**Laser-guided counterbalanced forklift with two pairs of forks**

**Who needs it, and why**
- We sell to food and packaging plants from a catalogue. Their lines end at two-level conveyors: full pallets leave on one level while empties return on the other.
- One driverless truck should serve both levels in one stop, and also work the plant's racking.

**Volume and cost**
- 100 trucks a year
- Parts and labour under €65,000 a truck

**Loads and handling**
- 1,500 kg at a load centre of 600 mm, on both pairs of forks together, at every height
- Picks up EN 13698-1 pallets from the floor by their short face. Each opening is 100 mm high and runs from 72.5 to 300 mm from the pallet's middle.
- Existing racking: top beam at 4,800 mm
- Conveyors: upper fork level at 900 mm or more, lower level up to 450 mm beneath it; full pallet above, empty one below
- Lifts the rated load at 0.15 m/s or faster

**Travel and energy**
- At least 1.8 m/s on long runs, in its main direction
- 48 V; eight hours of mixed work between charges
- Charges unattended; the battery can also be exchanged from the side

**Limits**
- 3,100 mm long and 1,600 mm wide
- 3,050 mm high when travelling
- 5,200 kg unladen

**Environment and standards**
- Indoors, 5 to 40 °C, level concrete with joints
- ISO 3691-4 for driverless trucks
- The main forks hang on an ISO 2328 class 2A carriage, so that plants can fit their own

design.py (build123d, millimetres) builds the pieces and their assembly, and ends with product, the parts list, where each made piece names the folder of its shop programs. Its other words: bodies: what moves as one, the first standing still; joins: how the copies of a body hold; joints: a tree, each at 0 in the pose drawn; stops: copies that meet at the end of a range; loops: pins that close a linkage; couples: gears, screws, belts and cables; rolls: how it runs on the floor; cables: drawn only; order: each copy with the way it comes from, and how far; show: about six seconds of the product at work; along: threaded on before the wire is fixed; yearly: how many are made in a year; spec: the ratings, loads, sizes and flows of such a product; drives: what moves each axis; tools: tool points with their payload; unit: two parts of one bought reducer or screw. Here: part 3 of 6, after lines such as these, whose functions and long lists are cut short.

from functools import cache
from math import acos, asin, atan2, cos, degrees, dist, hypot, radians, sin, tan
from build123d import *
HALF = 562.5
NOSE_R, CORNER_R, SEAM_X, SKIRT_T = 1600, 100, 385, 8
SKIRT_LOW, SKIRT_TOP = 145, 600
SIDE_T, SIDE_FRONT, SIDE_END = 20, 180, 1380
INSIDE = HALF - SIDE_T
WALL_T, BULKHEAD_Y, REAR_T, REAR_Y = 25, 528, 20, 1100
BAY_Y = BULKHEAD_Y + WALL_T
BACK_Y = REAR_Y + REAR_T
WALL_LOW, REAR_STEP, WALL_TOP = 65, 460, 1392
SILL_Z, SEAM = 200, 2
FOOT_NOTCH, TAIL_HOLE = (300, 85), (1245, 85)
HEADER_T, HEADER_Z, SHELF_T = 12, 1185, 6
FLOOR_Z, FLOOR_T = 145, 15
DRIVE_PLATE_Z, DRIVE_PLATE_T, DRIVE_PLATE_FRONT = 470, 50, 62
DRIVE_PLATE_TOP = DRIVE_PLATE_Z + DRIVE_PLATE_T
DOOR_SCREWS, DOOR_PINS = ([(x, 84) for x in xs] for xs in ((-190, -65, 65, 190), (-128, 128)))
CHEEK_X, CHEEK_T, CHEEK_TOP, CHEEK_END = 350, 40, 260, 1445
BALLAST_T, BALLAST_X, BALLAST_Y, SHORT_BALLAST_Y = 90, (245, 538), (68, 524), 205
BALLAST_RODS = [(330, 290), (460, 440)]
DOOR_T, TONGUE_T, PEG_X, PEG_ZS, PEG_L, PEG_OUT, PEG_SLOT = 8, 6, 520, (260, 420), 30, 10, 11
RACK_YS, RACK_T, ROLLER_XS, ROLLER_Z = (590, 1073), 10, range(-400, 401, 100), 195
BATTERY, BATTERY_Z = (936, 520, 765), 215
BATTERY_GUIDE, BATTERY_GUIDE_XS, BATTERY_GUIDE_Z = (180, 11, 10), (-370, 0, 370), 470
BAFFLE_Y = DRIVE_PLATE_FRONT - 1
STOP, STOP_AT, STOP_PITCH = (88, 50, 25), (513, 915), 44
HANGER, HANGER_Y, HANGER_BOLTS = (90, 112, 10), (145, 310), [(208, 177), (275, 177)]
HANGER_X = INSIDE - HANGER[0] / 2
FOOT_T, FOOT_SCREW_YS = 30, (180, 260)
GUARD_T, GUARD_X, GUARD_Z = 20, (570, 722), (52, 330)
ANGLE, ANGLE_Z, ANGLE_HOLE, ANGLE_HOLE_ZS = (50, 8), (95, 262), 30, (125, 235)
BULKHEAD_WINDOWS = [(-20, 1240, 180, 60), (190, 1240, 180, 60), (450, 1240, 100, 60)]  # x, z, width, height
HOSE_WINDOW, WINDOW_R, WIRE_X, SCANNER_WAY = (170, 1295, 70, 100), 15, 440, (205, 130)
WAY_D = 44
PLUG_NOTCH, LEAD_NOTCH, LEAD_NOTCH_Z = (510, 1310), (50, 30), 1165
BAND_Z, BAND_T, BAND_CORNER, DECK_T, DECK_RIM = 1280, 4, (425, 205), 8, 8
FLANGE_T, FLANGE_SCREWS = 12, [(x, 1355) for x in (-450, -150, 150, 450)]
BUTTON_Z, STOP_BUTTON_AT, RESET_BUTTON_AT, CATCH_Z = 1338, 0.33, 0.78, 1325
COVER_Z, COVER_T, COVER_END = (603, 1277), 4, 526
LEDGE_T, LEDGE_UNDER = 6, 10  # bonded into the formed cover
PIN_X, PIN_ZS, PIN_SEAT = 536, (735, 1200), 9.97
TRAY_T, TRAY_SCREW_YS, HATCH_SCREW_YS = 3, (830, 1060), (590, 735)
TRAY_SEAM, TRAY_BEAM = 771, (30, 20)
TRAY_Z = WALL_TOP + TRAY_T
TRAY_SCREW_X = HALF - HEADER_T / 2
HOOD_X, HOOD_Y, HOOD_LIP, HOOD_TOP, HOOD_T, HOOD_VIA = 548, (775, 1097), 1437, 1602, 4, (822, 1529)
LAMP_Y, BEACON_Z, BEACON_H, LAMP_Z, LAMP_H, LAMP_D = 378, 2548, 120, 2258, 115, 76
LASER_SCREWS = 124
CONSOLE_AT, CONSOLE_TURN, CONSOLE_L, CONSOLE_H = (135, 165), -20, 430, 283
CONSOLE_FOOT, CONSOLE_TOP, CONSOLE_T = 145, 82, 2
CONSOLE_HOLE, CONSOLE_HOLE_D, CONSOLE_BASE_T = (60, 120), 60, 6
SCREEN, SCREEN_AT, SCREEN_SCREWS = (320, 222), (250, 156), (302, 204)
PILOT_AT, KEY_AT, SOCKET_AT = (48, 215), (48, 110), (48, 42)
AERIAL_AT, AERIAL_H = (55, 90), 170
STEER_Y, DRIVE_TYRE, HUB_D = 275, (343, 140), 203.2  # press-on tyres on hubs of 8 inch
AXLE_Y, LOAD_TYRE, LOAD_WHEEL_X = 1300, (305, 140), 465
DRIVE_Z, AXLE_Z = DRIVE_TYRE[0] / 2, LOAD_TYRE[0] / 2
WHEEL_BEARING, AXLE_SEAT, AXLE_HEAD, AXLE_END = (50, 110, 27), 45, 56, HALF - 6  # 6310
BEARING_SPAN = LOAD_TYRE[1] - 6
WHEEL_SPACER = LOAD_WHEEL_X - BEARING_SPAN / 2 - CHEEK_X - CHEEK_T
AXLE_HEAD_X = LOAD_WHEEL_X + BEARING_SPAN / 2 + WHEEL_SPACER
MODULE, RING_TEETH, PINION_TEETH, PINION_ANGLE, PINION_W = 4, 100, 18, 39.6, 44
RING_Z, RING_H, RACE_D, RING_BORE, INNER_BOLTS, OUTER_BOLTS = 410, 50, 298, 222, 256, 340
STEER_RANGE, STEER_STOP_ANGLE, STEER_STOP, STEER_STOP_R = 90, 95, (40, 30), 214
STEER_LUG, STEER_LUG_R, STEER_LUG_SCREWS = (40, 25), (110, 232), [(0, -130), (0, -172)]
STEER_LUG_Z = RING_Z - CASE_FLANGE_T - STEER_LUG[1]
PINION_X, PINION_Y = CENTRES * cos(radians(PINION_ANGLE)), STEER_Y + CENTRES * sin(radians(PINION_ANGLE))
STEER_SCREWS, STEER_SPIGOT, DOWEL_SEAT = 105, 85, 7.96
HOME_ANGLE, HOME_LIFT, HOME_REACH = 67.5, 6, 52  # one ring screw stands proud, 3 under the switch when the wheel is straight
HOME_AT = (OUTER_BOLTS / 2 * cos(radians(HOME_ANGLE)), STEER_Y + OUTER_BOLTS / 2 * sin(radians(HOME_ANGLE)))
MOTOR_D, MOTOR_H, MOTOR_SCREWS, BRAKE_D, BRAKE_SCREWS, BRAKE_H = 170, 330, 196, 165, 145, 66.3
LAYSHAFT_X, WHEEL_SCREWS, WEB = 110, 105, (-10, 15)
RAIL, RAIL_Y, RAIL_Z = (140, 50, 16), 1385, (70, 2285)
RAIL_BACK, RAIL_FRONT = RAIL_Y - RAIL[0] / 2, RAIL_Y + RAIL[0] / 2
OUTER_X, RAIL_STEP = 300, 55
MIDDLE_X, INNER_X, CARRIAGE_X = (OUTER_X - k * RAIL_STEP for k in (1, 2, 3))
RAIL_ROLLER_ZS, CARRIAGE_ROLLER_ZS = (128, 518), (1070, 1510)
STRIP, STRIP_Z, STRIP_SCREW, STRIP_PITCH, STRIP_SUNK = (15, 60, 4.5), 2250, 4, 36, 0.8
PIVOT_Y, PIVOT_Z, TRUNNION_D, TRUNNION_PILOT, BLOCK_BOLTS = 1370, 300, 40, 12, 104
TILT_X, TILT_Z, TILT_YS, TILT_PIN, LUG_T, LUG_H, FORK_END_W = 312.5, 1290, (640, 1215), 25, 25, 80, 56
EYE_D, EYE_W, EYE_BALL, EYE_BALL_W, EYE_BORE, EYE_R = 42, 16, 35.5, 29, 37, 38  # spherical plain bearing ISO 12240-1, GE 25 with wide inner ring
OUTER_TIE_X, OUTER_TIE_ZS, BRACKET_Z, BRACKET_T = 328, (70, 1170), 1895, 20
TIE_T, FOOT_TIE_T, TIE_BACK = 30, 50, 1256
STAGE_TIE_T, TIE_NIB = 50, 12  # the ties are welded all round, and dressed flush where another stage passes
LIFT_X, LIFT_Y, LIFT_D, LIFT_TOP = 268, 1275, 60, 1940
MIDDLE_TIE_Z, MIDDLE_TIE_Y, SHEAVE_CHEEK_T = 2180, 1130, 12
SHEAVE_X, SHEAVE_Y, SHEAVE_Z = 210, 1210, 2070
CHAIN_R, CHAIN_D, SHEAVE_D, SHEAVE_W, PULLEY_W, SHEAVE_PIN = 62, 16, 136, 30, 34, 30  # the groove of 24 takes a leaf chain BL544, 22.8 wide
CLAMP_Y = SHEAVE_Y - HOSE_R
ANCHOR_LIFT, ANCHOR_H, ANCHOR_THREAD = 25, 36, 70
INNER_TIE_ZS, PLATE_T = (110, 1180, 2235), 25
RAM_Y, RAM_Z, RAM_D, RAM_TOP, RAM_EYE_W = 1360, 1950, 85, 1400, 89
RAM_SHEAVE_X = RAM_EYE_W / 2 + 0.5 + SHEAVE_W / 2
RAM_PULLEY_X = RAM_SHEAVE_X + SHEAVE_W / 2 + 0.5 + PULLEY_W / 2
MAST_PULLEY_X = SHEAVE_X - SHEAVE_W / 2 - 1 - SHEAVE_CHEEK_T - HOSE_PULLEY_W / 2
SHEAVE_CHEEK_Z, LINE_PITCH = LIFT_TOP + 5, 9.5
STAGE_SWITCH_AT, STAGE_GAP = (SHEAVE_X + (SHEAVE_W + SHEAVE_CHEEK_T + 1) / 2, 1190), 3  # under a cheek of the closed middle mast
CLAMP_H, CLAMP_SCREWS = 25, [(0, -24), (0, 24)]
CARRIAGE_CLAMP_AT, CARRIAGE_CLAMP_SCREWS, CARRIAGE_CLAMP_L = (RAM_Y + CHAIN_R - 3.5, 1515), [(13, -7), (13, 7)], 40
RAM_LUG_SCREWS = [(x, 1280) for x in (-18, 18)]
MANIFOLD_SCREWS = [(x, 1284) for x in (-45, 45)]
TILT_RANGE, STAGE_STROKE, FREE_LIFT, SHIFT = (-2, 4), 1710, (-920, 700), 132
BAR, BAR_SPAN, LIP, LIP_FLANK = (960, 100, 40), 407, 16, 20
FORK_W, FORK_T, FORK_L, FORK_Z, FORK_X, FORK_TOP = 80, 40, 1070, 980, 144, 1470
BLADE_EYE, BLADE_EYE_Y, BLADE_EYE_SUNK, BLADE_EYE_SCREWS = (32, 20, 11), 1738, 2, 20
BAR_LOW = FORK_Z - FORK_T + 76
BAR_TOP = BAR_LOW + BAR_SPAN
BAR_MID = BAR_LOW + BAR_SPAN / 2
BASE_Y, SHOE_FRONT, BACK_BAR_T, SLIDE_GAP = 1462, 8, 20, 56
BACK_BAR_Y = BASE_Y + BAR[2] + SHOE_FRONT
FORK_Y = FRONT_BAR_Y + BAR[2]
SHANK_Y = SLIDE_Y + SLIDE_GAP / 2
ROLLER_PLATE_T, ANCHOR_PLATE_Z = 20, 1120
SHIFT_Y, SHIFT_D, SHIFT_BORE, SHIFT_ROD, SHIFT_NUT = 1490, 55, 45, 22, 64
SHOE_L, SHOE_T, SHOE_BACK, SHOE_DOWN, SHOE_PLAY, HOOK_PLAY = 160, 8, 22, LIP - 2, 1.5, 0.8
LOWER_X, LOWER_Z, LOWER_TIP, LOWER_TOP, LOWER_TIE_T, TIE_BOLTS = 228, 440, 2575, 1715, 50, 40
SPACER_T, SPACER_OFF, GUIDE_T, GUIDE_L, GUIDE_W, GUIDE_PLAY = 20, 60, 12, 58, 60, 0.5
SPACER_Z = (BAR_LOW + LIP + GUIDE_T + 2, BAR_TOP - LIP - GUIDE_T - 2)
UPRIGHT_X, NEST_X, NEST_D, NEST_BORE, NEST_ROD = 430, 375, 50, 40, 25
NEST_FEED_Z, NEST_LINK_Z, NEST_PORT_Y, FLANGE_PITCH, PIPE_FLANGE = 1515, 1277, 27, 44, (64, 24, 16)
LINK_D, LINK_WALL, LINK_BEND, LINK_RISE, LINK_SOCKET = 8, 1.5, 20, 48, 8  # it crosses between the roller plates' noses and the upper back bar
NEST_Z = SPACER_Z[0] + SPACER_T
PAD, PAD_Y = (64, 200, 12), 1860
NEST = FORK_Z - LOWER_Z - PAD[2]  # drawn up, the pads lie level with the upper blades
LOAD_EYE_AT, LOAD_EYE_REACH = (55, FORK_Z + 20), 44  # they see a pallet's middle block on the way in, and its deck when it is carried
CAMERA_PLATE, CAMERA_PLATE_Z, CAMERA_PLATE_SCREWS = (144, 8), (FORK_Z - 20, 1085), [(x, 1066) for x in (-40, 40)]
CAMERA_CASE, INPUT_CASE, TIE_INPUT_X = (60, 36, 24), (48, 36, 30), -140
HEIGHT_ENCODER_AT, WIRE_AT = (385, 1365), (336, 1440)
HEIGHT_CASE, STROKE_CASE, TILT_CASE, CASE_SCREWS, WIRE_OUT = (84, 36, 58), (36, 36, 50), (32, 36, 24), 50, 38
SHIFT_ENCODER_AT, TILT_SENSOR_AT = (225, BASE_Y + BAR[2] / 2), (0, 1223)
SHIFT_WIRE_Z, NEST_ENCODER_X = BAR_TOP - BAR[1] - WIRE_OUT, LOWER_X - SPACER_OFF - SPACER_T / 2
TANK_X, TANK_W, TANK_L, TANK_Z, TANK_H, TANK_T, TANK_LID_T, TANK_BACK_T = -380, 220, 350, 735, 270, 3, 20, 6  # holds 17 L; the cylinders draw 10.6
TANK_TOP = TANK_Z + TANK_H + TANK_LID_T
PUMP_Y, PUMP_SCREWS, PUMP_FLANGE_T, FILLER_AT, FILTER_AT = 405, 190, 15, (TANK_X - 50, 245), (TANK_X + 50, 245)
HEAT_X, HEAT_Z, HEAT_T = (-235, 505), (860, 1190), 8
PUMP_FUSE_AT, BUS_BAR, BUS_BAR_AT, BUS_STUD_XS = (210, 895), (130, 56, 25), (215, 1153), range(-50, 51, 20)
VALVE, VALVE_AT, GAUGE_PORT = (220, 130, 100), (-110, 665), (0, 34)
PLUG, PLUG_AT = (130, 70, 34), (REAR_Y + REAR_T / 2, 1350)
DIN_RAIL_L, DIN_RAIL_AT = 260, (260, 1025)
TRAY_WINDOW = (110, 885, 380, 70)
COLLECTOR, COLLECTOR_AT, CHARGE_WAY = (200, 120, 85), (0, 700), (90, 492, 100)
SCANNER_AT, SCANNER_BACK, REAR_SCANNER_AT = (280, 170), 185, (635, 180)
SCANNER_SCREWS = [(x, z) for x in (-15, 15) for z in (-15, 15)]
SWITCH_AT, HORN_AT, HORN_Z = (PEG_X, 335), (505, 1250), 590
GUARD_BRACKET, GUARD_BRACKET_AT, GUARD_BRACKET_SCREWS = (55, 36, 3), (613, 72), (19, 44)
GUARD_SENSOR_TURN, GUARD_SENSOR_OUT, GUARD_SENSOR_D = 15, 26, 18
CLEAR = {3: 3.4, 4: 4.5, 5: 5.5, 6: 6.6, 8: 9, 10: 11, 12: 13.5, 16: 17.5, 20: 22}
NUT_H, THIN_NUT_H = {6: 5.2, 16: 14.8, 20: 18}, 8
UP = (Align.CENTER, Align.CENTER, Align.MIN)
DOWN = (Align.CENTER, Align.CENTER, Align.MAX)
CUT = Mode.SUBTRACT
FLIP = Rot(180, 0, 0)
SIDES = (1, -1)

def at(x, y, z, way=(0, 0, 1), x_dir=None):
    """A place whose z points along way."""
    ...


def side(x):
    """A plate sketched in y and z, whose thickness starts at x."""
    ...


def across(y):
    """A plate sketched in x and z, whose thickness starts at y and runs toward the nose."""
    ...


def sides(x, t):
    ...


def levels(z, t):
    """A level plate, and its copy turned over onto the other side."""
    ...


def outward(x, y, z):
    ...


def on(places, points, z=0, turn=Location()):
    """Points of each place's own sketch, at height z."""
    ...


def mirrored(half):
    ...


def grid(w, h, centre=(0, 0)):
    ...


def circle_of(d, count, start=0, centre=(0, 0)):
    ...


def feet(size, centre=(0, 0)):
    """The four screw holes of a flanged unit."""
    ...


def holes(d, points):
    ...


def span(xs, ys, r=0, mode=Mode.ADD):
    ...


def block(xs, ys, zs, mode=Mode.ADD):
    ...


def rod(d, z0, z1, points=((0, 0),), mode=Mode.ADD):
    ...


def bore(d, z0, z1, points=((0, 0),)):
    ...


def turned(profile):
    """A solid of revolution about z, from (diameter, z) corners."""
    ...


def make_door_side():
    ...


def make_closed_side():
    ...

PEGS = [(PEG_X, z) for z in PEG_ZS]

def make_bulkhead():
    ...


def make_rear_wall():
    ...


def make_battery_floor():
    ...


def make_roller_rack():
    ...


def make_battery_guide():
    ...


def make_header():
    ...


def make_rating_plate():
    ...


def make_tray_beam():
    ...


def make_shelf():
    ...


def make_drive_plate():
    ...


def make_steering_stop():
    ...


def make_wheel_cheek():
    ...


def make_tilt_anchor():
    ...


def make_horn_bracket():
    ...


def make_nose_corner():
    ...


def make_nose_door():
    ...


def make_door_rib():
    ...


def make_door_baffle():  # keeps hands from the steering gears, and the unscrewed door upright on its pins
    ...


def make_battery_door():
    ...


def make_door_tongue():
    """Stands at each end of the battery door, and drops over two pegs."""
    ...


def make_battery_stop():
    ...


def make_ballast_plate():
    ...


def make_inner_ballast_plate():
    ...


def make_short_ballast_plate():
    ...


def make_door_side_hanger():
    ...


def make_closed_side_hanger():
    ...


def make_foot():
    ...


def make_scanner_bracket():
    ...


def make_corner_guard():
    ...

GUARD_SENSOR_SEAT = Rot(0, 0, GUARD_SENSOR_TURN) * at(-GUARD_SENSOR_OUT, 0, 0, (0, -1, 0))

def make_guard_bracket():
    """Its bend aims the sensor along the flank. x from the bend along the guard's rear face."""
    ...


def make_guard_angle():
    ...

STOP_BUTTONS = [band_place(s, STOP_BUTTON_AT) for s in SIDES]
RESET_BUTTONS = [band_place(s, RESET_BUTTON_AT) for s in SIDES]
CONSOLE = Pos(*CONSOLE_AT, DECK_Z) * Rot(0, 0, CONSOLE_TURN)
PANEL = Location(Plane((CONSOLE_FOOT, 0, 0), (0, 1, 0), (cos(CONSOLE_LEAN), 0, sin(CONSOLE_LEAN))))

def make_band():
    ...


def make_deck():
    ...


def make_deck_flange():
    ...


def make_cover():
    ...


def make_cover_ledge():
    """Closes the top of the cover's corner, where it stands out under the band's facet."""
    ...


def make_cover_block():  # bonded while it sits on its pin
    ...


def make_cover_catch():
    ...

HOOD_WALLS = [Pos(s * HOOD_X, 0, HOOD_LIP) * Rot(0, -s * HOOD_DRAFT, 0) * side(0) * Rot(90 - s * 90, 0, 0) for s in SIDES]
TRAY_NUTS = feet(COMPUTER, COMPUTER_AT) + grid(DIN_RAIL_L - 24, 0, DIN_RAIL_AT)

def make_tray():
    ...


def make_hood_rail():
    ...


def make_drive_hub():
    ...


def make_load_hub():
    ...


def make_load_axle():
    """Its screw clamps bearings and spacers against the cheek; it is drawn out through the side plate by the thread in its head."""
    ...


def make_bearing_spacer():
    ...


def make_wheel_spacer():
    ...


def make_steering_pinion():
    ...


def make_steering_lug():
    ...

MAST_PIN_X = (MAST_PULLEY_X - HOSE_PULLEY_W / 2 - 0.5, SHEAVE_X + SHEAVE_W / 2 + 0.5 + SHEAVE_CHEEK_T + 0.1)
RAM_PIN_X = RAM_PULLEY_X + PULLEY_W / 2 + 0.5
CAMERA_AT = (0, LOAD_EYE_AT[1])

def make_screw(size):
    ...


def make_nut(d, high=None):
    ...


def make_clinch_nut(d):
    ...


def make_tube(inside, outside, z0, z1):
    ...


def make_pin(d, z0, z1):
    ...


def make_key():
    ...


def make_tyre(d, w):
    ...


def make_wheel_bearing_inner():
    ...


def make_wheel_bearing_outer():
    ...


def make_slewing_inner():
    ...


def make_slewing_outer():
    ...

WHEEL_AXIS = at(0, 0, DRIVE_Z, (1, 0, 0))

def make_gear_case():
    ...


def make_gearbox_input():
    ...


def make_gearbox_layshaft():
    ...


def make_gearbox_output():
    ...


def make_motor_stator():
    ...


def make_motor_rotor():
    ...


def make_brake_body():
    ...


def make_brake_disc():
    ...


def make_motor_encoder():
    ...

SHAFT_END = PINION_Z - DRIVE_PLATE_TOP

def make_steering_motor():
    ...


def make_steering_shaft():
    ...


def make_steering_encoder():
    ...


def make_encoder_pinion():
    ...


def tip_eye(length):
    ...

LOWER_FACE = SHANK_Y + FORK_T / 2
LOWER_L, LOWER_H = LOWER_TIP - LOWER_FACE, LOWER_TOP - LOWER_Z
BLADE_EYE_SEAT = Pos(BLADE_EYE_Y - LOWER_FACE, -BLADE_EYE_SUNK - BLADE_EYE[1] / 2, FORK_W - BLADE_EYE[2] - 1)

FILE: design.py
def make_chain_sheave():
    w, tread = SHEAVE_W / 2 - 0.5, 2 * CHAIN_R - CHAIN_D
    half = [(66.1, 8.05), (50.1, 8.05), (50.1, w), (SHEAVE_D, w), (SHEAVE_D, w - 2.5), (tread, w - 2.5)]
    return turned(half + [(d, -z) for d, z in reversed(half)])


def make_pivot_ball(hole, d, width):
    with BuildPart() as ball:
        Sphere(d / 2)
        Cylinder(hole / 2 + 2, width)
        Box(2 * d, 2 * d, width, mode=Mode.INTERSECT)
        Hole(hole / 2)
    return ball.part


def make_pivot_ring(ball, d, width):
    with BuildPart() as outer:
        Cylinder(d / 2, width)
        Sphere(ball / 2 + 0.03, mode=CUT)
    return outer.part


def barrel(d, bore_d, rod_d, length, room):
    """A cylinder's tube along z, whose piston has the room between two heights."""
    return turned([(0, 0), (d, 0), (d, length), (rod_d + 0.1, length), (rod_d + 0.1, room[1]), (bore_d, room[1]), (bore_d, room[0]), (0, room[0])])


def piston_rod(bore_d, rod_d, piston, end):
    return turned([(0, piston[0]), (bore_d - 0.1, piston[0]), (bore_d - 0.1, piston[1]), (rod_d, piston[1]), (rod_d, end), (0, end)])


LIFT_Z = OUTER_TIE_ZS[0] + TIE_T
RAM_FOOT = INNER_TIE_ZS[0] + FOOT_TIE_T
RAM_LUG_Z = INNER_TIE_ZS[1] + STAGE_TIE_T
LIFT_ROD_L = MIDDLE_TIE_Z - LIFT_Z


def make_lift_barrel():
    length = LIFT_TOP - LIFT_Z
    with BuildPart() as tube:
        add(barrel(LIFT_D, 50, 45, length, (35, 75 + STAGE_STROKE)))
        add(make_tube(LIFT_D - 1, LIFT_D + 3, length - 20, length))
        with Locations(at(0, 0, 22, (0, -1, 0))):
            bore(21, LIFT_D / 2 - 3, LIFT_D)  # port with hose-burst valve
        bore(12, 0, 24)
    return tube.part


def make_lift_rod():
    with BuildPart() as piece:
        add(piston_rod(50, 45, (35, 75), LIFT_ROD_L))
        bore(12, LIFT_ROD_L - 28, LIFT_ROD_L)
    return piece.part


RAM_PISTON = 880


def make_ram_barrel():
    lug = RAM_LUG_Z - RAM_FOOT
    with BuildPart() as tube:
        add(barrel(RAM_D, 70, 50, RAM_TOP - RAM_FOOT, (RAM_PISTON - 80 + FREE_LIFT[0] / 2, RAM_PISTON - 40 + FREE_LIFT[1] / 2)))
        bore(66, 40, RAM_PISTON - 80 + FREE_LIFT[0] / 2)
        block((-32, 32), (TIE_BACK + 8 - RAM_Y, -38), (lug, lug + 12))
        bore(CLEAR[10], lug, lug + 12, [(x, y - RAM_Y) for x, y in RAM_LUG_SCREWS])
        bore(12, 0, 26)
    return tube.part


def make_ram_rod():
    eye = RAM_Z - RAM_FOOT
    with BuildPart() as piece:
        add(piston_rod(70, 50, (RAM_PISTON - 80, RAM_PISTON - 40), eye))
        with Locations(at(0, 0, eye, (1, 0, 0))):
            rod(60, -RAM_EYE_W / 2, RAM_EYE_W / 2)
            bore(SHEAVE_PIN, -RAM_EYE_W / 2, RAM_EYE_W / 2)
    return piece.part


def fork_end(z, way):
    """A clevis round the pin at height z, open toward way."""
    with Locations(at(0, 0, z, (1, 0, 0))):
        rod(50, -FORK_END_W / 2, FORK_END_W / 2)
    block((-FORK_END_W / 2, FORK_END_W / 2), (-25, 25), (z, z - way * 55))
    block((-EYE_BALL_W / 2 - 0.05, EYE_BALL_W / 2 + 0.05), (-26, 26), (z + way * 26, z - way * (EYE_R + 5)), CUT)
    with Locations(at(0, 0, z, (1, 0, 0))):
        bore(TILT_PIN, -FORK_END_W, FORK_END_W)


TILT_L, TILT_PORTS, SHIFT_PORT = TILT_YS[1] - TILT_YS[0], (70, 288), 37


def make_tilt_barrel():
    with BuildPart() as tube:
        with Locations((0, 0, 55)):
            add(barrel(60, 50, 30, 245, (30, 180)))
        for z in TILT_PORTS:
            block((-11, 11), (-40, -27), (z - 11, z + 11))
        fork_end(0, -1)
    return tube.part


def make_tilt_rod():
    with BuildPart() as piece:
        add(piston_rod(50, 30, (157, 197), TILT_L - 54))
        fork_end(TILT_L, 1)
    return piece.part


def make_shift_barrel():
    with BuildPart() as tube:
        with Locations((0, 0, -170)):
            add(barrel(SHIFT_D, SHIFT_BORE, SHIFT_ROD, 350, (155 - SHIFT, 185 + SHIFT)))
        add(make_tube(SHIFT_D - 1, SHIFT_NUT, -CARRIAGE_X - 15, -CARRIAGE_X))
        block((-18, 18), (23, SHIFT_PORT), (-170, -150))  # both ports
    return tube.part


def make_shift_rod():
    with BuildPart() as piece:
        add(piston_rod(SHIFT_BORE, SHIFT_ROD, (-15, 15), UPRIGHT_X))
        bore(12, UPRIGHT_X - 26, UPRIGHT_X)
    return piece.part


def make_nest_barrel():
    feed, link, room = NEST_FEED_Z - NEST_Z, NEST_LINK_Z - NEST_Z, (30, 60 + NEST)
    w, h = PIPE_FLANGE[0] / 2, PIPE_FLANGE[1] / 2
    with BuildPart() as tube:
        add(barrel(NEST_D, NEST_BORE, NEST_ROD, LOWER_TOP - 15 - NEST_Z, room))
        block((-20, w), (-NEST_PORT_Y, 5), (feed - 20, feed + 20))  # both ports, and the counterbalance valve
        block((-w, w), (-NEST_PORT_Y, -10), (link - h, link + h))  # port of the pipe that joins the pair
        rod(10, room[0] - 10, room[1] + 10, [(NEST_D / 2 + 3, 0)])  # feed tubes to both ends
        bore(NEST_BORE, *room)
        with Locations(at(0, -NEST_PORT_Y, link, (0, -1, 0))):
            bore(6, -14, 0, grid(FLANGE_PITCH, 0))
            bore(LINK_D - 2 * LINK_WALL, -4, 0)
        bore(12, 0, 24)
    return tube.part


def make_pipe_flange():
    w, h, t = PIPE_FLANGE
    with BuildPart() as flange:
        with BuildSketch():
            RectangleRounded(w, h, 6)
            holes(CLEAR[6], grid(FLANGE_PITCH, 0))
        extrude(amount=t)
        bore(LINK_D - 2 * LINK_WALL, 0, t / 2 + 3)
        with Locations(at(0, h / 2, t / 2, (0, 1, 0))):
            bore(LINK_D + 0.1, -LINK_SOCKET, 0)
            bore(LINK_D - 2 * LINK_WALL - 1, -h / 2, 0)
    return flange.part


def make_nest_rod():
    with BuildPart() as piece:
        add(piston_rod(NEST_BORE, NEST_ROD, (30, 60), LOWER_TOP - NEST_Z))
        bore(12, LOWER_TOP - NEST_Z - 26, LOWER_TOP - NEST_Z)
    return piece.part


def make_chain_anchor():
    with BuildPart() as anchor:
        block((-11, 11), (-12, 12), (ANCHOR_LIFT, ANCHOR_LIFT + ANCHOR_H))
        rod(16, -ANCHOR_THREAD, ANCHOR_LIFT)
        with Locations(at(0, 0, ANCHOR_LIFT + 25, (1, 0, 0))):
            rod(7, -12.5, 12.5)
    return anchor.part


def make_mast_clamp(lines):
    """Holds the dead end of each line (x, diameter) where it leaves the pulley."""
    with BuildPart() as clamp:
        block((-20, 20), (-32, 32), (-CLAMP_H, 0))
        for x, d in lines:
            bore(d + 0.2, -CLAMP_H, 0, [(x, (CHAIN_D - d) / 2)])
        bore(CLEAR[6], -CLAMP_H, 0, CLAMP_SCREWS)
    return clamp.part


def make_carriage_clamp():
    with BuildPart() as clamp:
        block((-10, 21), (-14, 14), (-CARRIAGE_CLAMP_L, 0))
        with BuildSketch(Plane.XZ):
            with Locations((0, RAM_PULLEY_X - CARRIAGE_X + ROLLER_PLATE_T)):
                SlotCenterToCenter(2 * LINE_PITCH, 9.2, rotation=90)
        extrude(amount=14, both=True, mode=CUT)
        bore(CLEAR[6], -CARRIAGE_CLAMP_L, 0, CARRIAGE_CLAMP_SCREWS)
        bore(11, -CARRIAGE_CLAMP_L, 7 - CARRIAGE_CLAMP_L, CARRIAGE_CLAMP_SCREWS)
    return clamp.part


def make_manifold():
    with BuildPart() as manifold:
        block((-186, 186), (TIE_BACK + 2, RAIL_BACK - 4), (0, 35))
        bore(CLEAR[8], 0, 35, MANIFOLD_SCREWS)
    return manifold.part


def make_pump_set():
    with BuildPart() as pump:
        add(turned([(0, -40), (110, -40), (110, 0), (214, 0), (214, PUMP_FLANGE_T), (160, PUMP_FLANGE_T), (160, 270), (140, 290), (0, 290)]))
        block((-28, 28), (-122, -70), (0, 50))  # pressure port
        block((70, 102), (-35, 35), (190, 260))  # terminal box
        block((-42, 42), (-38, 38), (-130, -40))  # gear pump, in the oil
        rod(28, -252, -130)
        rod(100, -280, -252)  # flat suction strainer, 40 under the oil at full lift
        bore(CLEAR[8], 0, PUMP_FLANGE_T, circle_of(PUMP_SCREWS, 4, 45))
    return pump.part


def make_tank_fitting(d, high, dip):
    return turned([(0, -dip), (17, -dip), (17, -TANK_LID_T), (20, -TANK_LID_T), (20, 0), (34, 0), (34, 12), (d, 14), (d, high - 6), (d - 12, high), (0, high)])

def flanged_unit(size, screw, lip=16):
    """A boxed unit on a base plate with four screw holes."""
    w, h, high = size
    with BuildPart() as unit:
        with BuildSketch():
            RectangleRounded(w, h, 4)
            holes(CLEAR[screw], feet(size))
        extrude(amount=5)
        with BuildSketch(Plane.XY.offset(5)):
            RectangleRounded(w - 2, h - 2 * lip - 2, 5)
        extrude(amount=high - 5)
    return unit.part


def make_valve_block():
    with BuildPart() as valves:
        add(flanged_unit(VALVE, 6))
        rod(36, VALVE[2], VALVE[2] + 55, [(x, 0) for x in (-80, -27, 27, 80)])  # double solenoids
        rod(22, VALVE[2], VALVE[2] + 30, [(0, -GAUGE_PORT[1])])  # lowering knob
        bore(12, VALVE[2] - 14, VALVE[2], [GAUGE_PORT])
    return valves.part


def make_pressure_sensor():
    with BuildPart() as sensor:
        add(turned([(0, -10), (12, -10), (12, 0), (19, 0), (19, 42), (0, 42)]))
        with BuildSketch():
            RegularPolygon(9.5, 6, major_radius=False)
        extrude(amount=8)
    return sensor.part


# Electrics


def make_battery():
    w, l, high = BATTERY
    with BuildPart() as battery:
        Box(w, l, high, align=UP)
        block((8 - w / 2, w / 2 - 8), (8 - l / 2, l / 2 - 8), (high - 30, high), CUT)
        for s in SIDES:
            with BuildSketch(Plane.YZ.offset(s * (w / 2 - 4))):
                Polygon(*mirrored([(150, high), (130, high + 32)]), align=None)
                holes(30, grid(190, 0, (0, high + 4)))
            extrude(amount=4, both=True)
            with Locations(*[at(s * w / 2, y, high + 4, (1, 0, 0)) for y in (-95, 95)]):
                Hole(15, 10)
        with Locations((0, 0, high - 30)):
            with GridLocations(112, 164, 8, 3):  # 24 cells, each with its filler cap and link
                Cylinder(16, 22, align=UP)
                with Locations((0, 50)):
                    Box(84, 22, 14, align=UP)
    return battery.part


def make_battery_roller():
    long = RACK_YS[1] - RACK_YS[0]
    return turned([(0, -2), (12, -2), (12, RACK_T + 0.5), (40, RACK_T + 0.5), (40, long - 0.5), (12, long - 0.5), (12, long + RACK_T + 2), (0, long + RACK_T + 2)])


def make_plug(z0, z1, screwed):
    with BuildPart() as plug:
        block((z0, z1), (-PLUG[1] / 2, PLUG[1] / 2), (0, PLUG[2]))
        if screwed:
            bore(CLEAR[6], 0, PLUG[2], grid(0, PLUG[1] - 16))
    return plug.part


def make_controller(size):
    with BuildPart() as unit:
        add(flanged_unit(size, 5))
        rod(16, size[2], size[2] + 12, [(k * size[0] / 6, -size[1] / 4) for k in (-1, 0, 1)] + [(k * size[0] / 4, size[1] / 4) for k in SIDES])  # U, V, W, B+, B-
        block((-22, 22), (-12, 12), (size[2], size[2] + 18))
    return unit.part


def make_switchgear(size):
    with BuildPart() as unit:
        add(flanged_unit(size, 5))
        rod(16, size[2], size[2] + 12, grid(0, size[1] / 2 - 10))
    return unit.part


def make_bus_bar():
    with BuildPart() as unit:
        add(flanged_unit(BUS_BAR, 5))
        rod(16, BUS_BAR[2], BUS_BAR[2] + 12, [(x, 0) for x in BUS_STUD_XS])
    return unit.part


def make_finned_unit(size):
    with BuildPart() as unit:
        add(flanged_unit(size, 5))
        with Locations((0, 0, size[2])):
            with GridLocations(16, 0, int(size[0] / 16) - 1, 1):
                Box(8, size[1], 16, mode=CUT)
    return unit.part


def make_din_rail():  # 35 x 7.5
    with BuildPart() as rail:
        with BuildSketch(Plane.YZ):
            Polygon(*mirrored([(13.5, 0), (13.5, 6.5), (17.5, 6.5), (17.5, 7.5), (12.5, 7.5), (12.5, 1)]), align=None)
        extrude(amount=DIN_RAIL_L / 2, both=True)
        bore(CLEAR[5], 0, 1, grid(DIN_RAIL_L - 24, 0))
    return rail.part


def make_rail_module(w):
    with BuildPart() as module:
        with BuildSketch(Plane.YZ):
            Polygon(*mirrored([(50, 3), (50, 75), (32, 75), (32, 110)]), align=None)
            Polygon(*mirrored([(17.5, 2), (16.8, 5.5), (16.8, 6.5), (17.5, 6.5), (17.5, 7.5)]), align=None, mode=CUT)
            for s in SIDES:
                span((s * 19, s * 21), (2, 25), mode=CUT)  # the latches spring aside
        extrude(amount=w / 2, both=True)
    return module.part


def make_collector():
    with BuildPart() as collector:
        add(flanged_unit(COLLECTOR, 8))
    return collector.part


def make_collector_shoe():
    with BuildPart() as shoe:
        Box(50, 80, 25, align=UP)
        chamfer(shoe.edges().group_by(Axis.Z)[-1].filter_by(Axis.X), 10)
    return shoe.part


def make_scanner_body(w, high):
    """Its back on z = 0, and its head under it."""
    with BuildPart() as body:
        with BuildSketch(Plane.XZ.offset(30)):
            with Locations((0, w / 2)):
                RectangleRounded(w, w, 8)
        extrude(amount=-high)
        bore(6, 0, 14, SCANNER_SCREWS)
    return body.part


def make_scanner_head(w):
    return turned([(0, 0), (w - 4, 0), (w - 4, 0.15 * w), (0.72 * w, 0.6 * w), (w - 10, 0.6 * w), (w - 10, 0.72 * w), (0, 0.72 * w)])


def make_navigation_laser():
    with BuildPart() as laser:
        add(turned([(0, -110), (100, -110), (100, 0), (140, 0), (140, 5), (92, 5), (92, 20), (84, 22), (84, 58), (90, 60), (90, 70), (80, 75), (0, 75)]))
        bore(CLEAR[6], 0, 5, circle_of(LASER_SCREWS, 3, 90))
    return laser.part


def make_lamp_base(high, screws):
    """Its back on z = 0, upright along y."""
    with BuildPart() as base:
        with BuildSketch():
            span((-30, 30), (min(y for x, y in screws) - 8, max(high, *(y + 8 for x, y in screws))), 6)
            holes(CLEAR[4], screws)
        extrude(amount=4)
    return base.part


def make_lens(high, dome):
    with BuildPart() as lens:
        with Locations(at(0, 0, 34, (0, 1, 0))):
            rod(LAMP_D, 0, high)
        fillet(lens.edges().filter_by(GeomType.CIRCLE), dome)
        split(bisect_by=Plane.XY.offset(4))
    return lens.part


def make_screen_case():
    with BuildPart() as case:
        with BuildSketch():
            RectangleRounded(*SCREEN, 6)
            holes(CLEAR[4], grid(*SCREEN_SCREWS))
        extrude(amount=5)
        Box(SCREEN[0] - 38, SCREEN[1] - 38, 45, align=DOWN)
        with Locations((0, 0, 3)):
            Box(SCREEN[0] - 60, SCREEN[1] - 45, 2, align=UP, mode=CUT)
    return case.part


def make_screen_glass():
    with BuildPart() as glass:
        Box(SCREEN[0] - 63, SCREEN[1] - 48, 1.5, align=UP)
    return glass.part


def make_panel_device(head, high):
    """A button or lamp for a 22.5 hole."""
    return turned([(0, -45), (20, -45), (20, -14), (22, -14), (22, 0), (30, 0), (30, 7), (head, 9), (head, high - 5), (head - 10, high), (0, high)])


def make_panel_nut(d):
    return make_tube(d, d + 7, -6, 0)


def make_key_switch():
    with BuildPart() as switch:
        add(make_panel_device(26, 15))
        block((-11, 11), (-1.2, 1.2), (15, 36))
    return switch.part


def make_pendant_socket():
    with BuildPart() as socket:
        add(make_panel_device(26, 15))
        block((-40, 40), (-16, 16), (0, 15))
    return socket.part


def make_barrel_sensor(reach, d):
    with BuildPart() as sensor:
        rod(d, -reach, 14)
        with BuildSketch():
            RegularPolygon(d / 2 + 3, 6, major_radius=False)
        extrude(amount=4)
    return sensor.part


def make_guard_sensor():
    """Its threaded stem passes the bracket under z = 0."""
    return turned([(0, -20), (GUARD_SENSOR_D, -20), (GUARD_SENSOR_D, 0), (32, 0), (36, 2), (36, 38), (32, 40), (26, 40), (26, 38), (0, 38)])


def make_blade_sensor():
    """Its back on z = 0; it looks along y."""
    with BuildPart() as sensor:
        Box(*BLADE_EYE, align=UP)
        bore(CLEAR[3], 0, BLADE_EYE[2], grid(BLADE_EYE_SCREWS, 0))
        bore(6, BLADE_EYE[2] - 4, BLADE_EYE[2], grid(BLADE_EYE_SCREWS, 0))
    return sensor.part


def make_aerial():
    return turned([(0, -14), (12, -14), (12, 0), (20, 0), (20, 14), (12, 24), (6, 30), (4, AERIAL_H), (0, AERIAL_H)])


def make_edge_guard(w, h, wall, collar=2):
    with BuildPart() as guard:
        for low, high, lip in ((-2, 0, 6), (0, wall, 0), (wall, wall + collar, 6)):
            with BuildSketch(Plane.XY.offset(low)):
                RectangleRounded(w + lip, h + lip, WINDOW_R + lip / 2)
                RectangleRounded(w - 4, h - 4, WINDOW_R - 2, mode=CUT)
            extrude(amount=high - low)
    return guard.part


def make_grommet(d, wall):
    return turned([(d - 5, -2), (d + 6, -2), (d + 6, 0), (d, 0), (d, wall), (d + 6, wall), (d + 6, wall + 2), (d - 5, wall + 2)])


def make_horn():
    with BuildPart() as horn:
        block((-22, 22), (-30, 30), (0, 16))
        with Locations(at(0, 0, 56, (1, 0, 0))):
            add(turned([(0, -30), (60, -30), (92, -10), (92, 22), (80, 30), (40, 22), (0, 26)]))
        bore(6, 0, 14, grid(0, 40))
    return horn.part


def make_sensor_case(size):
    with BuildPart() as case:
        Box(*size, align=UP)
        Box(20, CASE_SCREWS + 16, 5, align=UP)
        bore(CLEAR[6], 0, 5, grid(0, CASE_SCREWS))
    return case.part


def make_camera():
    with BuildPart() as camera:
        add(make_sensor_case(CAMERA_CASE))
        bore(18, CAMERA_CASE[2] - 2, CAMERA_CASE[2], grid(28, 0))  # lens and light
    return camera.part


def make_wire_eye():
    return turned([(0, -12), (6, -12), (6, 0), (12, 0), (12, 14), (0, 14)])


# Where the groups stand

HOME = [Location()]
DRIVE = Pos(0, STEER_Y, 0)
MOTOR = DRIVE * Pos(0, 0, RING_Z)
BRAKE = MOTOR * Pos(0, 0, MOTOR_H)
DRIVE_WHEEL = DRIVE * WHEEL_AXIS
STEERING = Pos(-PINION_X, PINION_Y, DRIVE_PLATE_TOP)
FEEDBACK = Pos(PINION_X, PINION_Y, DRIVE_PLATE_TOP)
PINION = STEERING * Pos(0, 0, SHAFT_END) * Rot(0, 0, 180 - PINION_ANGLE + 180 / PINION_TEETH)
LOAD_WHEELS = outward(LOAD_WHEEL_X, AXLE_Y, AXLE_Z)
AXLES = on(outward(AXLE_HEAD_X, AXLE_Y, AXLE_Z), [(0, 0)], 0, FLIP)
AXLE_WASHERS = on(outward(CHEEK_X, AXLE_Y, AXLE_Z), [(0, 0)], 0, FLIP)
STEER_STOPS = [DRIVE * Rot(0, 0, s * STEER_STOP_ANGLE) * Pos(s * (STEER_LUG[0] + STEER_STOP[0]) / 2, -STEER_STOP_R - STEER_STOP[1] / 2, STEER_LUG_Z) for s in SIDES]
GUARD_BRACKETS = [Pos(s * GUARD_BRACKET_AT[0], SIDE_END + GUARD_T, GUARD_BRACKET_AT[1]) * Rot(0, 90 - s * 90, 0) for s in SIDES]
GUARD_SENSORS = [place * GUARD_SENSOR_SEAT for place in GUARD_BRACKETS]
MAST_BLOCKS = outward(CHEEK_X, PIVOT_Y, PIVOT_Z)
VALVES = Pos(*VALVE_AT, HEADER_Z + SHELF_T)
AERIAL = CONSOLE * Pos(*AERIAL_AT, CONSOLE_H)
WHEEL_BEARINGS = [wheel * Pos(0, 0, z) for wheel in LOAD_WHEELS for z in (-BEARING_SPAN / 2, BEARING_SPAN / 2 - WHEEL_BEARING[2])]
INNER_BALLAST_ZS, BALLAST_ZS = ([DRIVE_PLATE_Z - (k + 1) * BALLAST_T, DRIVE_PLATE_TOP + k * BALLAST_T] for k in (0, 1))
BALLAST_LOW, BALLAST_TOP = BALLAST_ZS[0] - BALLAST_T, BALLAST_ZS[1] + BALLAST_T
FRONT_SCANNER = across(SCANNER_BACK) * Pos(*SCANNER_AT)
REAR_SCANNERS = [at(s * REAR_SCANNER_AT[0], SIDE_END + GUARD_T, REAR_SCANNER_AT[1], (0, 1, 0), (-1, 0, 0)) for s in SIDES]
BATTERY_STOPS = on(across(REAR_Y), mirrored([STOP_AT]))
HEAT = across(BULKHEAD_Y - HEAT_T)
HOOD_RAILS = [HOOD_WALLS[0] * Pos(0, 0, -HOOD_T - 6), HOOD_WALLS[1] * Pos(0, 0, -HOOD_T) * FLIP]
TRAY = Pos(0, 0, TRAY_Z)
FACE = CONSOLE * PANEL
PUMP = Pos(TANK_X, PUMP_Y, TANK_TOP)
UNDER_FLOOR = Pos(*COLLECTOR_AT, FLOOR_Z) * FLIP
STUBS = [place for x, zs in ((MIDDLE_X, RAIL_ROLLER_ZS), (INNER_X, RAIL_ROLLER_ZS), (CARRIAGE_X, CARRIAGE_ROLLER_ZS)) for z in zs for place in outward(x, RAIL_Y, z)]
SHEAVES = outward(SHEAVE_X, SHEAVE_Y, SHEAVE_Z) + outward(RAM_SHEAVE_X, RAM_Y, RAM_Z)
PULLEYS = outward(MAST_PULLEY_X, SHEAVE_Y, SHEAVE_Z) + outward(RAM_PULLEY_X, RAM_Y, RAM_Z)
TILT_CYLINDERS = [at(s * TILT_X, TILT_YS[0], TILT_Z, (0, 1, 0)) for s in SIDES]
TILT_PINS = [at(s * (TILT_X + FORK_END_W / 2), y, TILT_Z, (-s, 0, 0)) for y in TILT_YS for s in SIDES]
TILT_EYES = [at(s * TILT_X, y, TILT_Z, (1, 0, 0)) for y in TILT_YS for s in SIDES]
STRIPS = [at(s * (x - RAIL[1]), RAIL_BACK + RAIL[2] / 2, STRIP_Z, (-s, 0, 0)) for x in (OUTER_X, MIDDLE_X) for s in SIDES]
STAGE_SWITCH = Pos(*STAGE_SWITCH_AT, BRACKET_Z) * FLIP
SHEAVE_PINS = outward(MAST_PIN_X[0], SHEAVE_Y, SHEAVE_Z)
CROSSHEAD = at(-RAM_PIN_X, RAM_Y, RAM_Z, (1, 0, 0))
PIN_ENDS = on(TILT_PINS, [(0, 0)], FORK_END_W) + on(SHEAVE_PINS, [(0, 0)], MAST_PIN_X[1] - MAST_PIN_X[0])
ANCHOR_SEATS = [  # x, y, underside and thickness of the plate
    (SHEAVE_X, SHEAVE_Y - CHAIN_R, BRACKET_Z, BRACKET_T),
    (SHEAVE_X, SHEAVE_Y + CHAIN_R, INNER_TIE_ZS[0], FOOT_TIE_T),
    (RAM_SHEAVE_X, RAM_Y - CHAIN_R, INNER_TIE_ZS[1], STAGE_TIE_T),
    (RAM_SHEAVE_X, RAM_Y + CHAIN_R, ANCHOR_PLATE_Z, PLATE_T),
]
ANCHORS = [Pos(s * x, y, z + t) for x, y, z, t in ANCHOR_SEATS for s in SIDES]
MAST_CLAMPS = on(HOME, mirrored([(MAST_PULLEY_X, CLAMP_Y)]), BRACKET_Z)
CARRIAGE_CLAMPS = outward(CARRIAGE_X - ROLLER_PLATE_T, *CARRIAGE_CLAMP_AT)
RIGHT_LINES, LEFT_LINES = [(8.5, 15), (-4, 9), (-12.5, 7)], [(k * LINE_PITCH, 9) for k in (-1, 0, 1)]  # over the mast's pulleys: place across, diameter
RING_SCREWS = on(MOTOR, circle_of(OUTER_BOLTS, 8, HOME_ANGLE), RING_H - 17)
SWITCHGEAR = across(BULKHEAD_Y)
CONNECTOR_SEAT = side(PLUG_NOTCH[0]) * Pos(*PLUG_AT)
SHIFT_CYLINDER = at(0, SHIFT_Y, BAR_MID, (1, 0, 0))
BACK_BARS = [at(0, BACK_BAR_Y, BAR_TOP, (0, 1, 0), (-1, 0, 0)), at(0, BACK_BAR_Y, BAR_LOW - SHOE_PLAY, (0, 1, 0))]
GUIDES = [at(s * LOWER_X + k * SPACER_OFF, SHANK_Y, z, (0, 0, way), (-k, 0, 0)) for z, way in zip(SPACER_Z, (-1, 1)) for s in SIDES for k in SIDES]
PIPE_FLANGES = on(across(SHANK_Y - NEST_PORT_Y), mirrored([(NEST_X, NEST_LINK_Z)]))
PADS = [Pos(s * LOWER_X, PAD_Y, LOWER_Z) for s in SIDES]
HEIGHT_ENCODER = across(BASE_Y) * Pos(*HEIGHT_ENCODER_AT)
STROKE_ENCODERS = [at(*SHIFT_ENCODER_AT, BAR_TOP - BAR[1], (0, 0, -1), (0, 1, 0)), at(NEST_ENCODER_X, SHANK_Y, BAR_MID, (-1, 0, 0))]
WIRE_EYES = [Pos(*WIRE_AT, LIFT_Z), at(UPRIGHT_X, SHIFT_ENCODER_AT[1], SHIFT_WIRE_Z, (-1, 0, 0)), Pos(NEST_ENCODER_X - WIRE_OUT, SHANK_Y, LOWER_TOP) * FLIP]
TILT_SENSOR = Pos(*TILT_SENSOR_AT, OUTER_TIE_ZS[1] + PLATE_T) * Rot(0, 0, 90)
LOAD_STOPS = [across(FORK_Y + 20), at(0, FORK_Y, 0, (0, 1, 0), (-1, 0, 0))]
UPPER_FORKS = [side(s * FORK_X - FORK_W / 2) * Pos(FORK_Y + FORK_T, FORK_Z) for s in SIDES]
LOWER_FORKS = [side(s * LOWER_X - FORK_W / 2) * Pos(LOWER_FACE, LOWER_Z) for s in SIDES]
TIP_EYES = [fork * tip_eye(length) for forks, length in ((UPPER_FORKS, FORK_L), (LOWER_FORKS, LOWER_L)) for fork in forks]
BLADE_EYES = [fork * BLADE_EYE_SEAT for fork in LOWER_FORKS]
CAMERA_FACE = FORK_Y + CAMERA_PLATE[1]
CAMERA, *LOAD_EYES = (at(x, CAMERA_FACE, z, (0, 1, 0)) for x, z in [CAMERA_AT, *mirrored([LOAD_EYE_AT])])
INPUT_MODULES = [at(-NEST_ENCODER_X, SHANK_Y, BAR_MID, (1, 0, 0)), at(TIE_INPUT_X, SHANK_Y, LOWER_TOP, (0, 0, -1), (0, 1, 0))]


def over_and_under(x, y, play=0):
    """On the upper bar's lip, and turned over under the lower bar's."""
    return [Pos(x, y, BAR_TOP), Pos(x, y, BAR_LOW - play) * Rot(0, 180, 0)]


SHOES = [place for s in SIDES for place in over_and_under(s * LOWER_X, BASE_Y + BAR[2], SHOE_PLAY)]


def each(piece, places):
    return [place * piece for place in places]


if __name__ == "__main__":
    assembly = Compound(children=[
        across(BAY_Y) * make_bulkhead(),  # Bulkhead-1
        across(BACK_Y) * make_rear_wall(),  # Rear wall-1
        side(INSIDE) * make_door_side(),  # Door side-1
        side(-HALF) * make_closed_side(),  # Closed side-1
        Pos(0, 0, FLOOR_Z) * make_battery_floor(),  # Battery floor-1
        *each(make_roller_rack(), [across(y) for y in RACK_YS]),  # Roller rack
        *each(make_header(), sides(HALF - HEADER_T, HEADER_T)),  # Header
        Pos(0, 0, HEADER_Z) * make_shelf(),  # Shelf-1
        Pos(0, TRAY_SEAM, WALL_TOP) * make_tray_beam(),  # Tray beam-1
        side(HALF) * make_rating_plate(),  # Rating plate-1
        *each(make_battery_guide(), [Pos(x, y, BATTERY_GUIDE_Z) * Rot(0, 0, turn) for y, turn in ((BAY_Y, 0), (REAR_Y, 180)) for x in BATTERY_GUIDE_XS]),  # Battery guide
        Pos(0, 0, DRIVE_PLATE_Z) * make_drive_plate(),  # Drive plate-1
        *each(make_steering_stop(), STEER_STOPS),  # Steering stop
        *each(make_wheel_cheek(), sides(CHEEK_X, CHEEK_T)),  # Wheel cheek
        *each(make_tilt_anchor(), sides(TILT_X - LUG_T / 2, LUG_T)),  # Tilt anchor
        Pos(0, 0, HORN_Z) * make_horn_bracket(),  # Horn bracket-1
        *each(make_nose_corner(), levels(SKIRT_LOW, SKIRT_TOP - SKIRT_LOW)),  # Nose corner
        Location() * make_nose_door(),  # Nose door-1
        Pos(0, 0, DRIVE_PLATE_TOP) * make_door_rib(),  # Door rib-1
        across(BAFFLE_Y) * make_door_baffle(),  # Door baffle-1
        *each(make_screw("ISO4762 M10x25"), on(HOME, DOOR_SCREWS, DRIVE_PLATE_TOP + SKIRT_T)),  # Door screw
        *each(make_pin(10, 0, 35), on(HOME, DOOR_PINS, DRIVE_PLATE_TOP - 20)),  # Door pin
        side(HALF - DOOR_T) * make_battery_door(),  # Battery door-1
        *each(make_door_tongue(), [across(BAY_Y + SEAM + TONGUE_T), across(REAR_Y - SEAM)]),  # Door tongue
        *each(make_pin(10, 0, PEG_L), on([across(BAY_Y + PEG_OUT), across(REAR_Y - PEG_OUT + PEG_L)], PEGS)),  # Door peg
        *each(make_battery_stop(), BATTERY_STOPS),  # Battery stop
        *each(make_screw("ISO4762 M10x40"), on(BATTERY_STOPS, grid(STOP_PITCH, 0), STOP[2])),  # Stop screw
        *each(make_battery_roller(), [at(x, RACK_YS[0] - RACK_T, ROLLER_Z, (0, 1, 0)) for x in ROLLER_XS]),  # Battery roller
        Pos(0, (BAY_Y + REAR_Y) / 2, BATTERY_Z) * make_battery(),  # Battery-1
        *each(make_ballast_plate(), [place for z in BALLAST_ZS for place in levels(z, BALLAST_T)]),  # Ballast plate
        *each(make_inner_ballast_plate(), [place for z in INNER_BALLAST_ZS for place in levels(z, BALLAST_T)]),  # Inner ballast plate
        *each(make_short_ballast_plate(), levels(BALLAST_LOW, BALLAST_T)),  # Short ballast plate
        *each(make_pin(20, -550, 0), on(HOME, mirrored(BALLAST_RODS), BALLAST_TOP + 25)),  # Ballast rod
        *each(make_nut(20), [place for z in (BALLAST_LOW - NUT_H[20], BALLAST_TOP) for place in on(HOME, mirrored(BALLAST_RODS), z)]),  # Ballast nut
        across(HANGER_Y[1]) * Pos(HANGER_X, FOOT_NOTCH[1]) * make_door_side_hanger(),  # Door side hanger-1
        across(HANGER_Y[1]) * Pos(-HANGER_X, FOOT_NOTCH[1]) * make_closed_side_hanger(),  # Closed side hanger-1
        *each(make_screw("ISO10642 M10x30"), [place for y, z in HANGER_BOLTS for place in outward(HALF, y, z)]),  # Hanger screw
        *each(make_foot(), levels(FOOT_NOTCH[1] - FOOT_T, FOOT_T)),  # Foot
        *each(make_screw("ISO4762 M12x35"), [Pos(s * HANGER_X, y, FOOT_NOTCH[1] + HANGER[2]) for s in SIDES for y in FOOT_SCREW_YS]),  # Foot screw
        across(SCANNER_BACK + SKIRT_T) * make_scanner_bracket(),  # Scanner bracket-1
        FRONT_SCANNER * make_scanner_body(110, 130),  # Front scanner-1
        FRONT_SCANNER * at(0, -30, 55, (0, -1, 0)) * make_scanner_head(110),  # Front scanner head-1
        *each(make_screw("ISO4762 M6x20"), on(FRONT_SCANNER, SCANNER_SCREWS, -SKIRT_T, FLIP)),  # Front scanner screw
        *each(make_corner_guard(), [across(SIDE_END + GUARD_T), at(0, SIDE_END, 0, (0, 1, 0), (-1, 0, 0))]),  # Corner guard
        *each(make_guard_angle(), [Pos(s * HALF, SIDE_END, ANGLE_Z[0]) * Rot(0, 0, turn) for s, turn in ((1, -90), (-1, 180))]),  # Guard angle
        *each(make_screw("ISO4762 M8x20"), [place for z in ANGLE_HOLE_ZS for place in outward(HALF + ANGLE[1], SIDE_END - ANGLE_HOLE, z)]),  # Angle screw
        *each(make_screw("ISO4762 M8x20"), on(across(SIDE_END - ANGLE[1]), mirrored([(HALF + ANGLE_HOLE, z) for z in ANGLE_HOLE_ZS]))),  # Guard screw
        *each(make_scanner_body(80, 85), REAR_SCANNERS),  # Rear scanner
        *each(make_scanner_head(80), [place * at(0, -30, 40, (0, -1, 0)) for place in REAR_SCANNERS]),  # Rear scanner head
        *each(make_screw("ISO4762 M6x30"), on(REAR_SCANNERS, SCANNER_SCREWS, -GUARD_T, FLIP)),  # Rear scanner screw
        *each(make_guard_bracket(), GUARD_BRACKETS),  # Guard bracket
        *each(make_screw("ISO4762 M6x16"), [place * at(x, GUARD_BRACKET[2], 0, (0, 1, 0)) for place in GUARD_BRACKETS for x in GUARD_BRACKET_SCREWS]),  # Bracket screw
        *each(make_guard_sensor(), GUARD_SENSORS),  # Guard sensor
        *each(make_panel_nut(GUARD_SENSOR_D), on(GUARD_SENSORS, [(0, 0)], -GUARD_BRACKET[2])),  # Guard sensor nut
        *each(make_edge_guard(*HOSE_WINDOW[2:], REAR_T), on(across(BACK_Y), mirrored([HOSE_WINDOW[:2]]))),  # Hose guard
        Pos(*TRAY_WINDOW[:2], WALL_TOP) * make_edge_guard(*TRAY_WINDOW[2:], TRAY_T),  # Tray guard-1
        *each(make_edge_guard(*BULKHEAD_WINDOWS[0][2:], WALL_T), on(across(BAY_Y), [window[:2] for window in BULKHEAD_WINDOWS[:2]])),  # Window guard
        *each(make_edge_guard(*BULKHEAD_WINDOWS[2][2:], WALL_T), on(across(BAY_Y), [BULKHEAD_WINDOWS[2][:2]])),  # Power guard
        *each(make_grommet(WAY_D, DRIVE_PLATE_T), on(HOME, [CHARGE_WAY[:2], SCANNER_WAY], DRIVE_PLATE_Z)),  # Plate grommet
        *each(make_grommet(WAY_D, WALL_T), on(across(BAY_Y), [CHARGE_WAY[::2]])),  # Bulkhead grommet
        *each(make_grommet(CONSOLE_HOLE_D, DECK_T + CONSOLE_BASE_T), on(CONSOLE, [CONSOLE_HOLE], -DECK_T)),  # Deck grommet
        *each(make_grommet(30, REAR_T), on(across(BACK_Y), mirrored([(WIRE_X, TILT_Z)]))),  # Grommet
        Pos(*HORN_AT, HORN_Z + SKIRT_T) * make_horn(),  # Horn-1
        *each(make_screw("ISO4762 M6x20"), on(HOME, grid(0, 40, HORN_AT), HORN_Z, FLIP)),  # Horn screw
        *each(make_load_hub(), LOAD_WHEELS),  # Load hub
        *each(make_tyre(*LOAD_TYRE), LOAD_WHEELS),  # Load tyre
        *each(make_wheel_bearing_inner(), WHEEL_BEARINGS),  # Wheel bearing inner
        *each(make_wheel_bearing_outer(), WHEEL_BEARINGS),  # Wheel bearing outer
        *each(make_bearing_spacer(), on(LOAD_WHEELS, [(0, 0)], WHEEL_BEARING[2] - BEARING_SPAN / 2)),  # Bearing spacer
        *each(make_wheel_spacer(), [wheel * Pos(0, 0, z) for wheel in LOAD_WHEELS for z in (-BEARING_SPAN / 2 - WHEEL_SPACER, BEARING_SPAN / 2)]),  # Wheel spacer
        *each(make_load_axle(), AXLES),  # Load axle
        *each(make_tube(17.5, 56, 0, 5), AXLE_WASHERS),  # Axle washer
        *each(make_screw("ISO4017 M16x40"), on(AXLE_WASHERS, [(0, 0)], 5)),  # Axle screw
        MOTOR * make_slewing_inner(),  # Slewing ring inner-1
        MOTOR * make_slewing_outer(),  # Slewing ring gear-1
        *each(make_screw("ISO4762 M16x80"), on(DRIVE, circle_of(INNER_BOLTS, 8, 22.5), DRIVE_PLATE_TOP)),  # Inner ring screw
        *each(make_screw("ISO4762 M16x55"), RING_SCREWS[1:]),  # Outer ring screw
        *each(make_tube(17, 25, 0, HOME_LIFT), RING_SCREWS[:1]),  # Home spacer
        *each(make_screw("ISO4762 M16x60"), on(RING_SCREWS[:1], [(0, 0)], HOME_LIFT)),  # Home screw

        DRIVE * make_gear_case(),  # Gear case-1
        DRIVE * Pos(0, 0, STEER_LUG_Z) * make_steering_lug(),  # Steering lug-1
        *each(make_screw("ISO4762 M12x45"), on(DRIVE, STEER_LUG_SCREWS, STEER_LUG_Z, FLIP)),  # Lug screw
        DRIVE * make_gearbox_input(),  # Gearbox input-1
        DRIVE * Pos(LAYSHAFT_X, 0) * make_gearbox_layshaft(),  # Gearbox layshaft-1
        DRIVE_WHEEL * make_gearbox_output(),  # Gearbox output-1
        DRIVE_WHEEL * make_drive_hub(),  # Drive hub-1
        DRIVE_WHEEL * make_tyre(*DRIVE_TYRE),  # Drive tyre-1
        *each(make_screw("ISO4762 M12x45"), on(DRIVE_WHEEL, circle_of(WHEEL_SCREWS, 6), WEB[0], FLIP)),  # Wheel screw
        MOTOR * make_motor_stator(),  # Traction stator-1
        MOTOR * make_motor_rotor(),  # Traction rotor-1
        *each(make_screw("ISO4762 M8x25"), on(MOTOR, circle_of(MOTOR_SCREWS, 4, 45), 12)),  # Motor screw
        BRAKE * make_brake_body(),  # Brake body-1
        BRAKE * make_brake_disc(),  # Brake disc-1
        *each(make_screw("ISO4762 M8x80"), on(BRAKE, circle_of(BRAKE_SCREWS, 3, 90), BRAKE_H)),  # Brake screw
        BRAKE * Pos(0, 0, BRAKE_H) * make_motor_encoder(),  # Motor encoder-1
        *each(make_screw("ISO4762 M4x10"), on(BRAKE, grid(70, 0), BRAKE_H + 4)),  # Encoder screw
        STEERING * make_steering_motor(),  # Steering motor-1
        PINION * Pos(0, 0, -SHAFT_END) * make_steering_shaft(),  # Steering shaft-1
        PINION * make_steering_pinion(),  # Steering pinion-1
        PINION * make_key(),  # Pinion key-1
        PINION * FLIP * make_tube(13, 37, 0, 3),  # Pinion washer-1
        PINION * FLIP * Pos(0, 0, 3) * make_screw("ISO4017 M12x25"),  # Pinion screw-1
        FEEDBACK * make_steering_encoder(),  # Steering encoder-1
        FEEDBACK * Rot(0, 0, PINION_ANGLE + 180 / PINION_TEETH) * make_encoder_pinion(),  # Encoder pinion-1
        *each(make_screw("ISO4762 M8x30"), on([STEERING, FEEDBACK], circle_of(STEER_SCREWS, 4, 45), 12)),  # Steering screw
        *each(make_pin(8, 0, 30), on(STEERING, grid(STEER_SCREWS, 0), -18)),  # Steering dowel
        Pos(*HOME_AT, DRIVE_PLATE_TOP) * make_barrel_sensor(HOME_REACH, 18),  # Home switch-1
        Location() * make_band(),  # Band-1
        Pos(0, 0, WALL_TOP) * make_deck(),  # Deck-1
        across(BULKHEAD_Y) * make_deck_flange(),  # Deck flange-1
        *each(make_screw("ISO4017 M10x35"), on(across(BAY_Y), FLANGE_SCREWS, 0, FLIP)),  # Deck screw
        *each(make_panel_device(40, 32), STOP_BUTTONS),  # Stop button
        *each(make_panel_device(38, 22), RESET_BUTTONS),  # Reset button
        FACE * Pos(*PILOT_AT) * make_panel_device(26, 16),  # Pilot lamp-1
        FACE * Pos(*KEY_AT) * make_key_switch(),  # Key switch-1
        FACE * Pos(*SOCKET_AT) * make_pendant_socket(),  # Pendant socket-1
        *each(make_panel_nut(22), on(STOP_BUTTONS + RESET_BUTTONS, [(0, 0)], -BAND_T) + on(FACE, [PILOT_AT, KEY_AT, SOCKET_AT], -CONSOLE_T)),  # Panel nut
        Location() * make_cover(),  # Cover-1
        *each(make_cover_ledge(), levels(COVER_Z[1] - LEDGE_T, LEDGE_T)),  # Cover ledge
        *each(make_cover_block(), [across(BULKHEAD_Y) * Pos(0, z) * Rot(0, 0, turn) for turn in (0, 180) for z in PIN_ZS]),  # Cover block
        *each(make_pin(10, 0, 45), on(across(BAY_Y), [(s * PIN_X, z) for s in SIDES for z in PIN_ZS])),  # Cover pin
        across(0) * Pos(0, CATCH_Z) * make_cover_catch(),  # Cover catch-1
        at(0, BAND_T, CATCH_Z, (0, 1, 0)) * make_nut(6),  # Catch nut-1
        across(-6) * Pos(0, CATCH_Z) * make_screw("ISO7380 M6x16"),  # Catch screw-1
        Pos(0, 0, WALL_TOP) * make_tray(),  # Tray-1
        *each(make_hood_rail(), HOOD_RAILS),  # Hood rail
        *each(make_clinch_nut(5), on(HOME, TRAY_NUTS, WALL_TOP, FLIP)),  # Tray nut
        *each(make_screw("ISO7380 M6x12"), on(TRAY, mirrored([(TRAY_SCREW_X, y) for y in TRAY_SCREW_YS]))),  # Tray screw
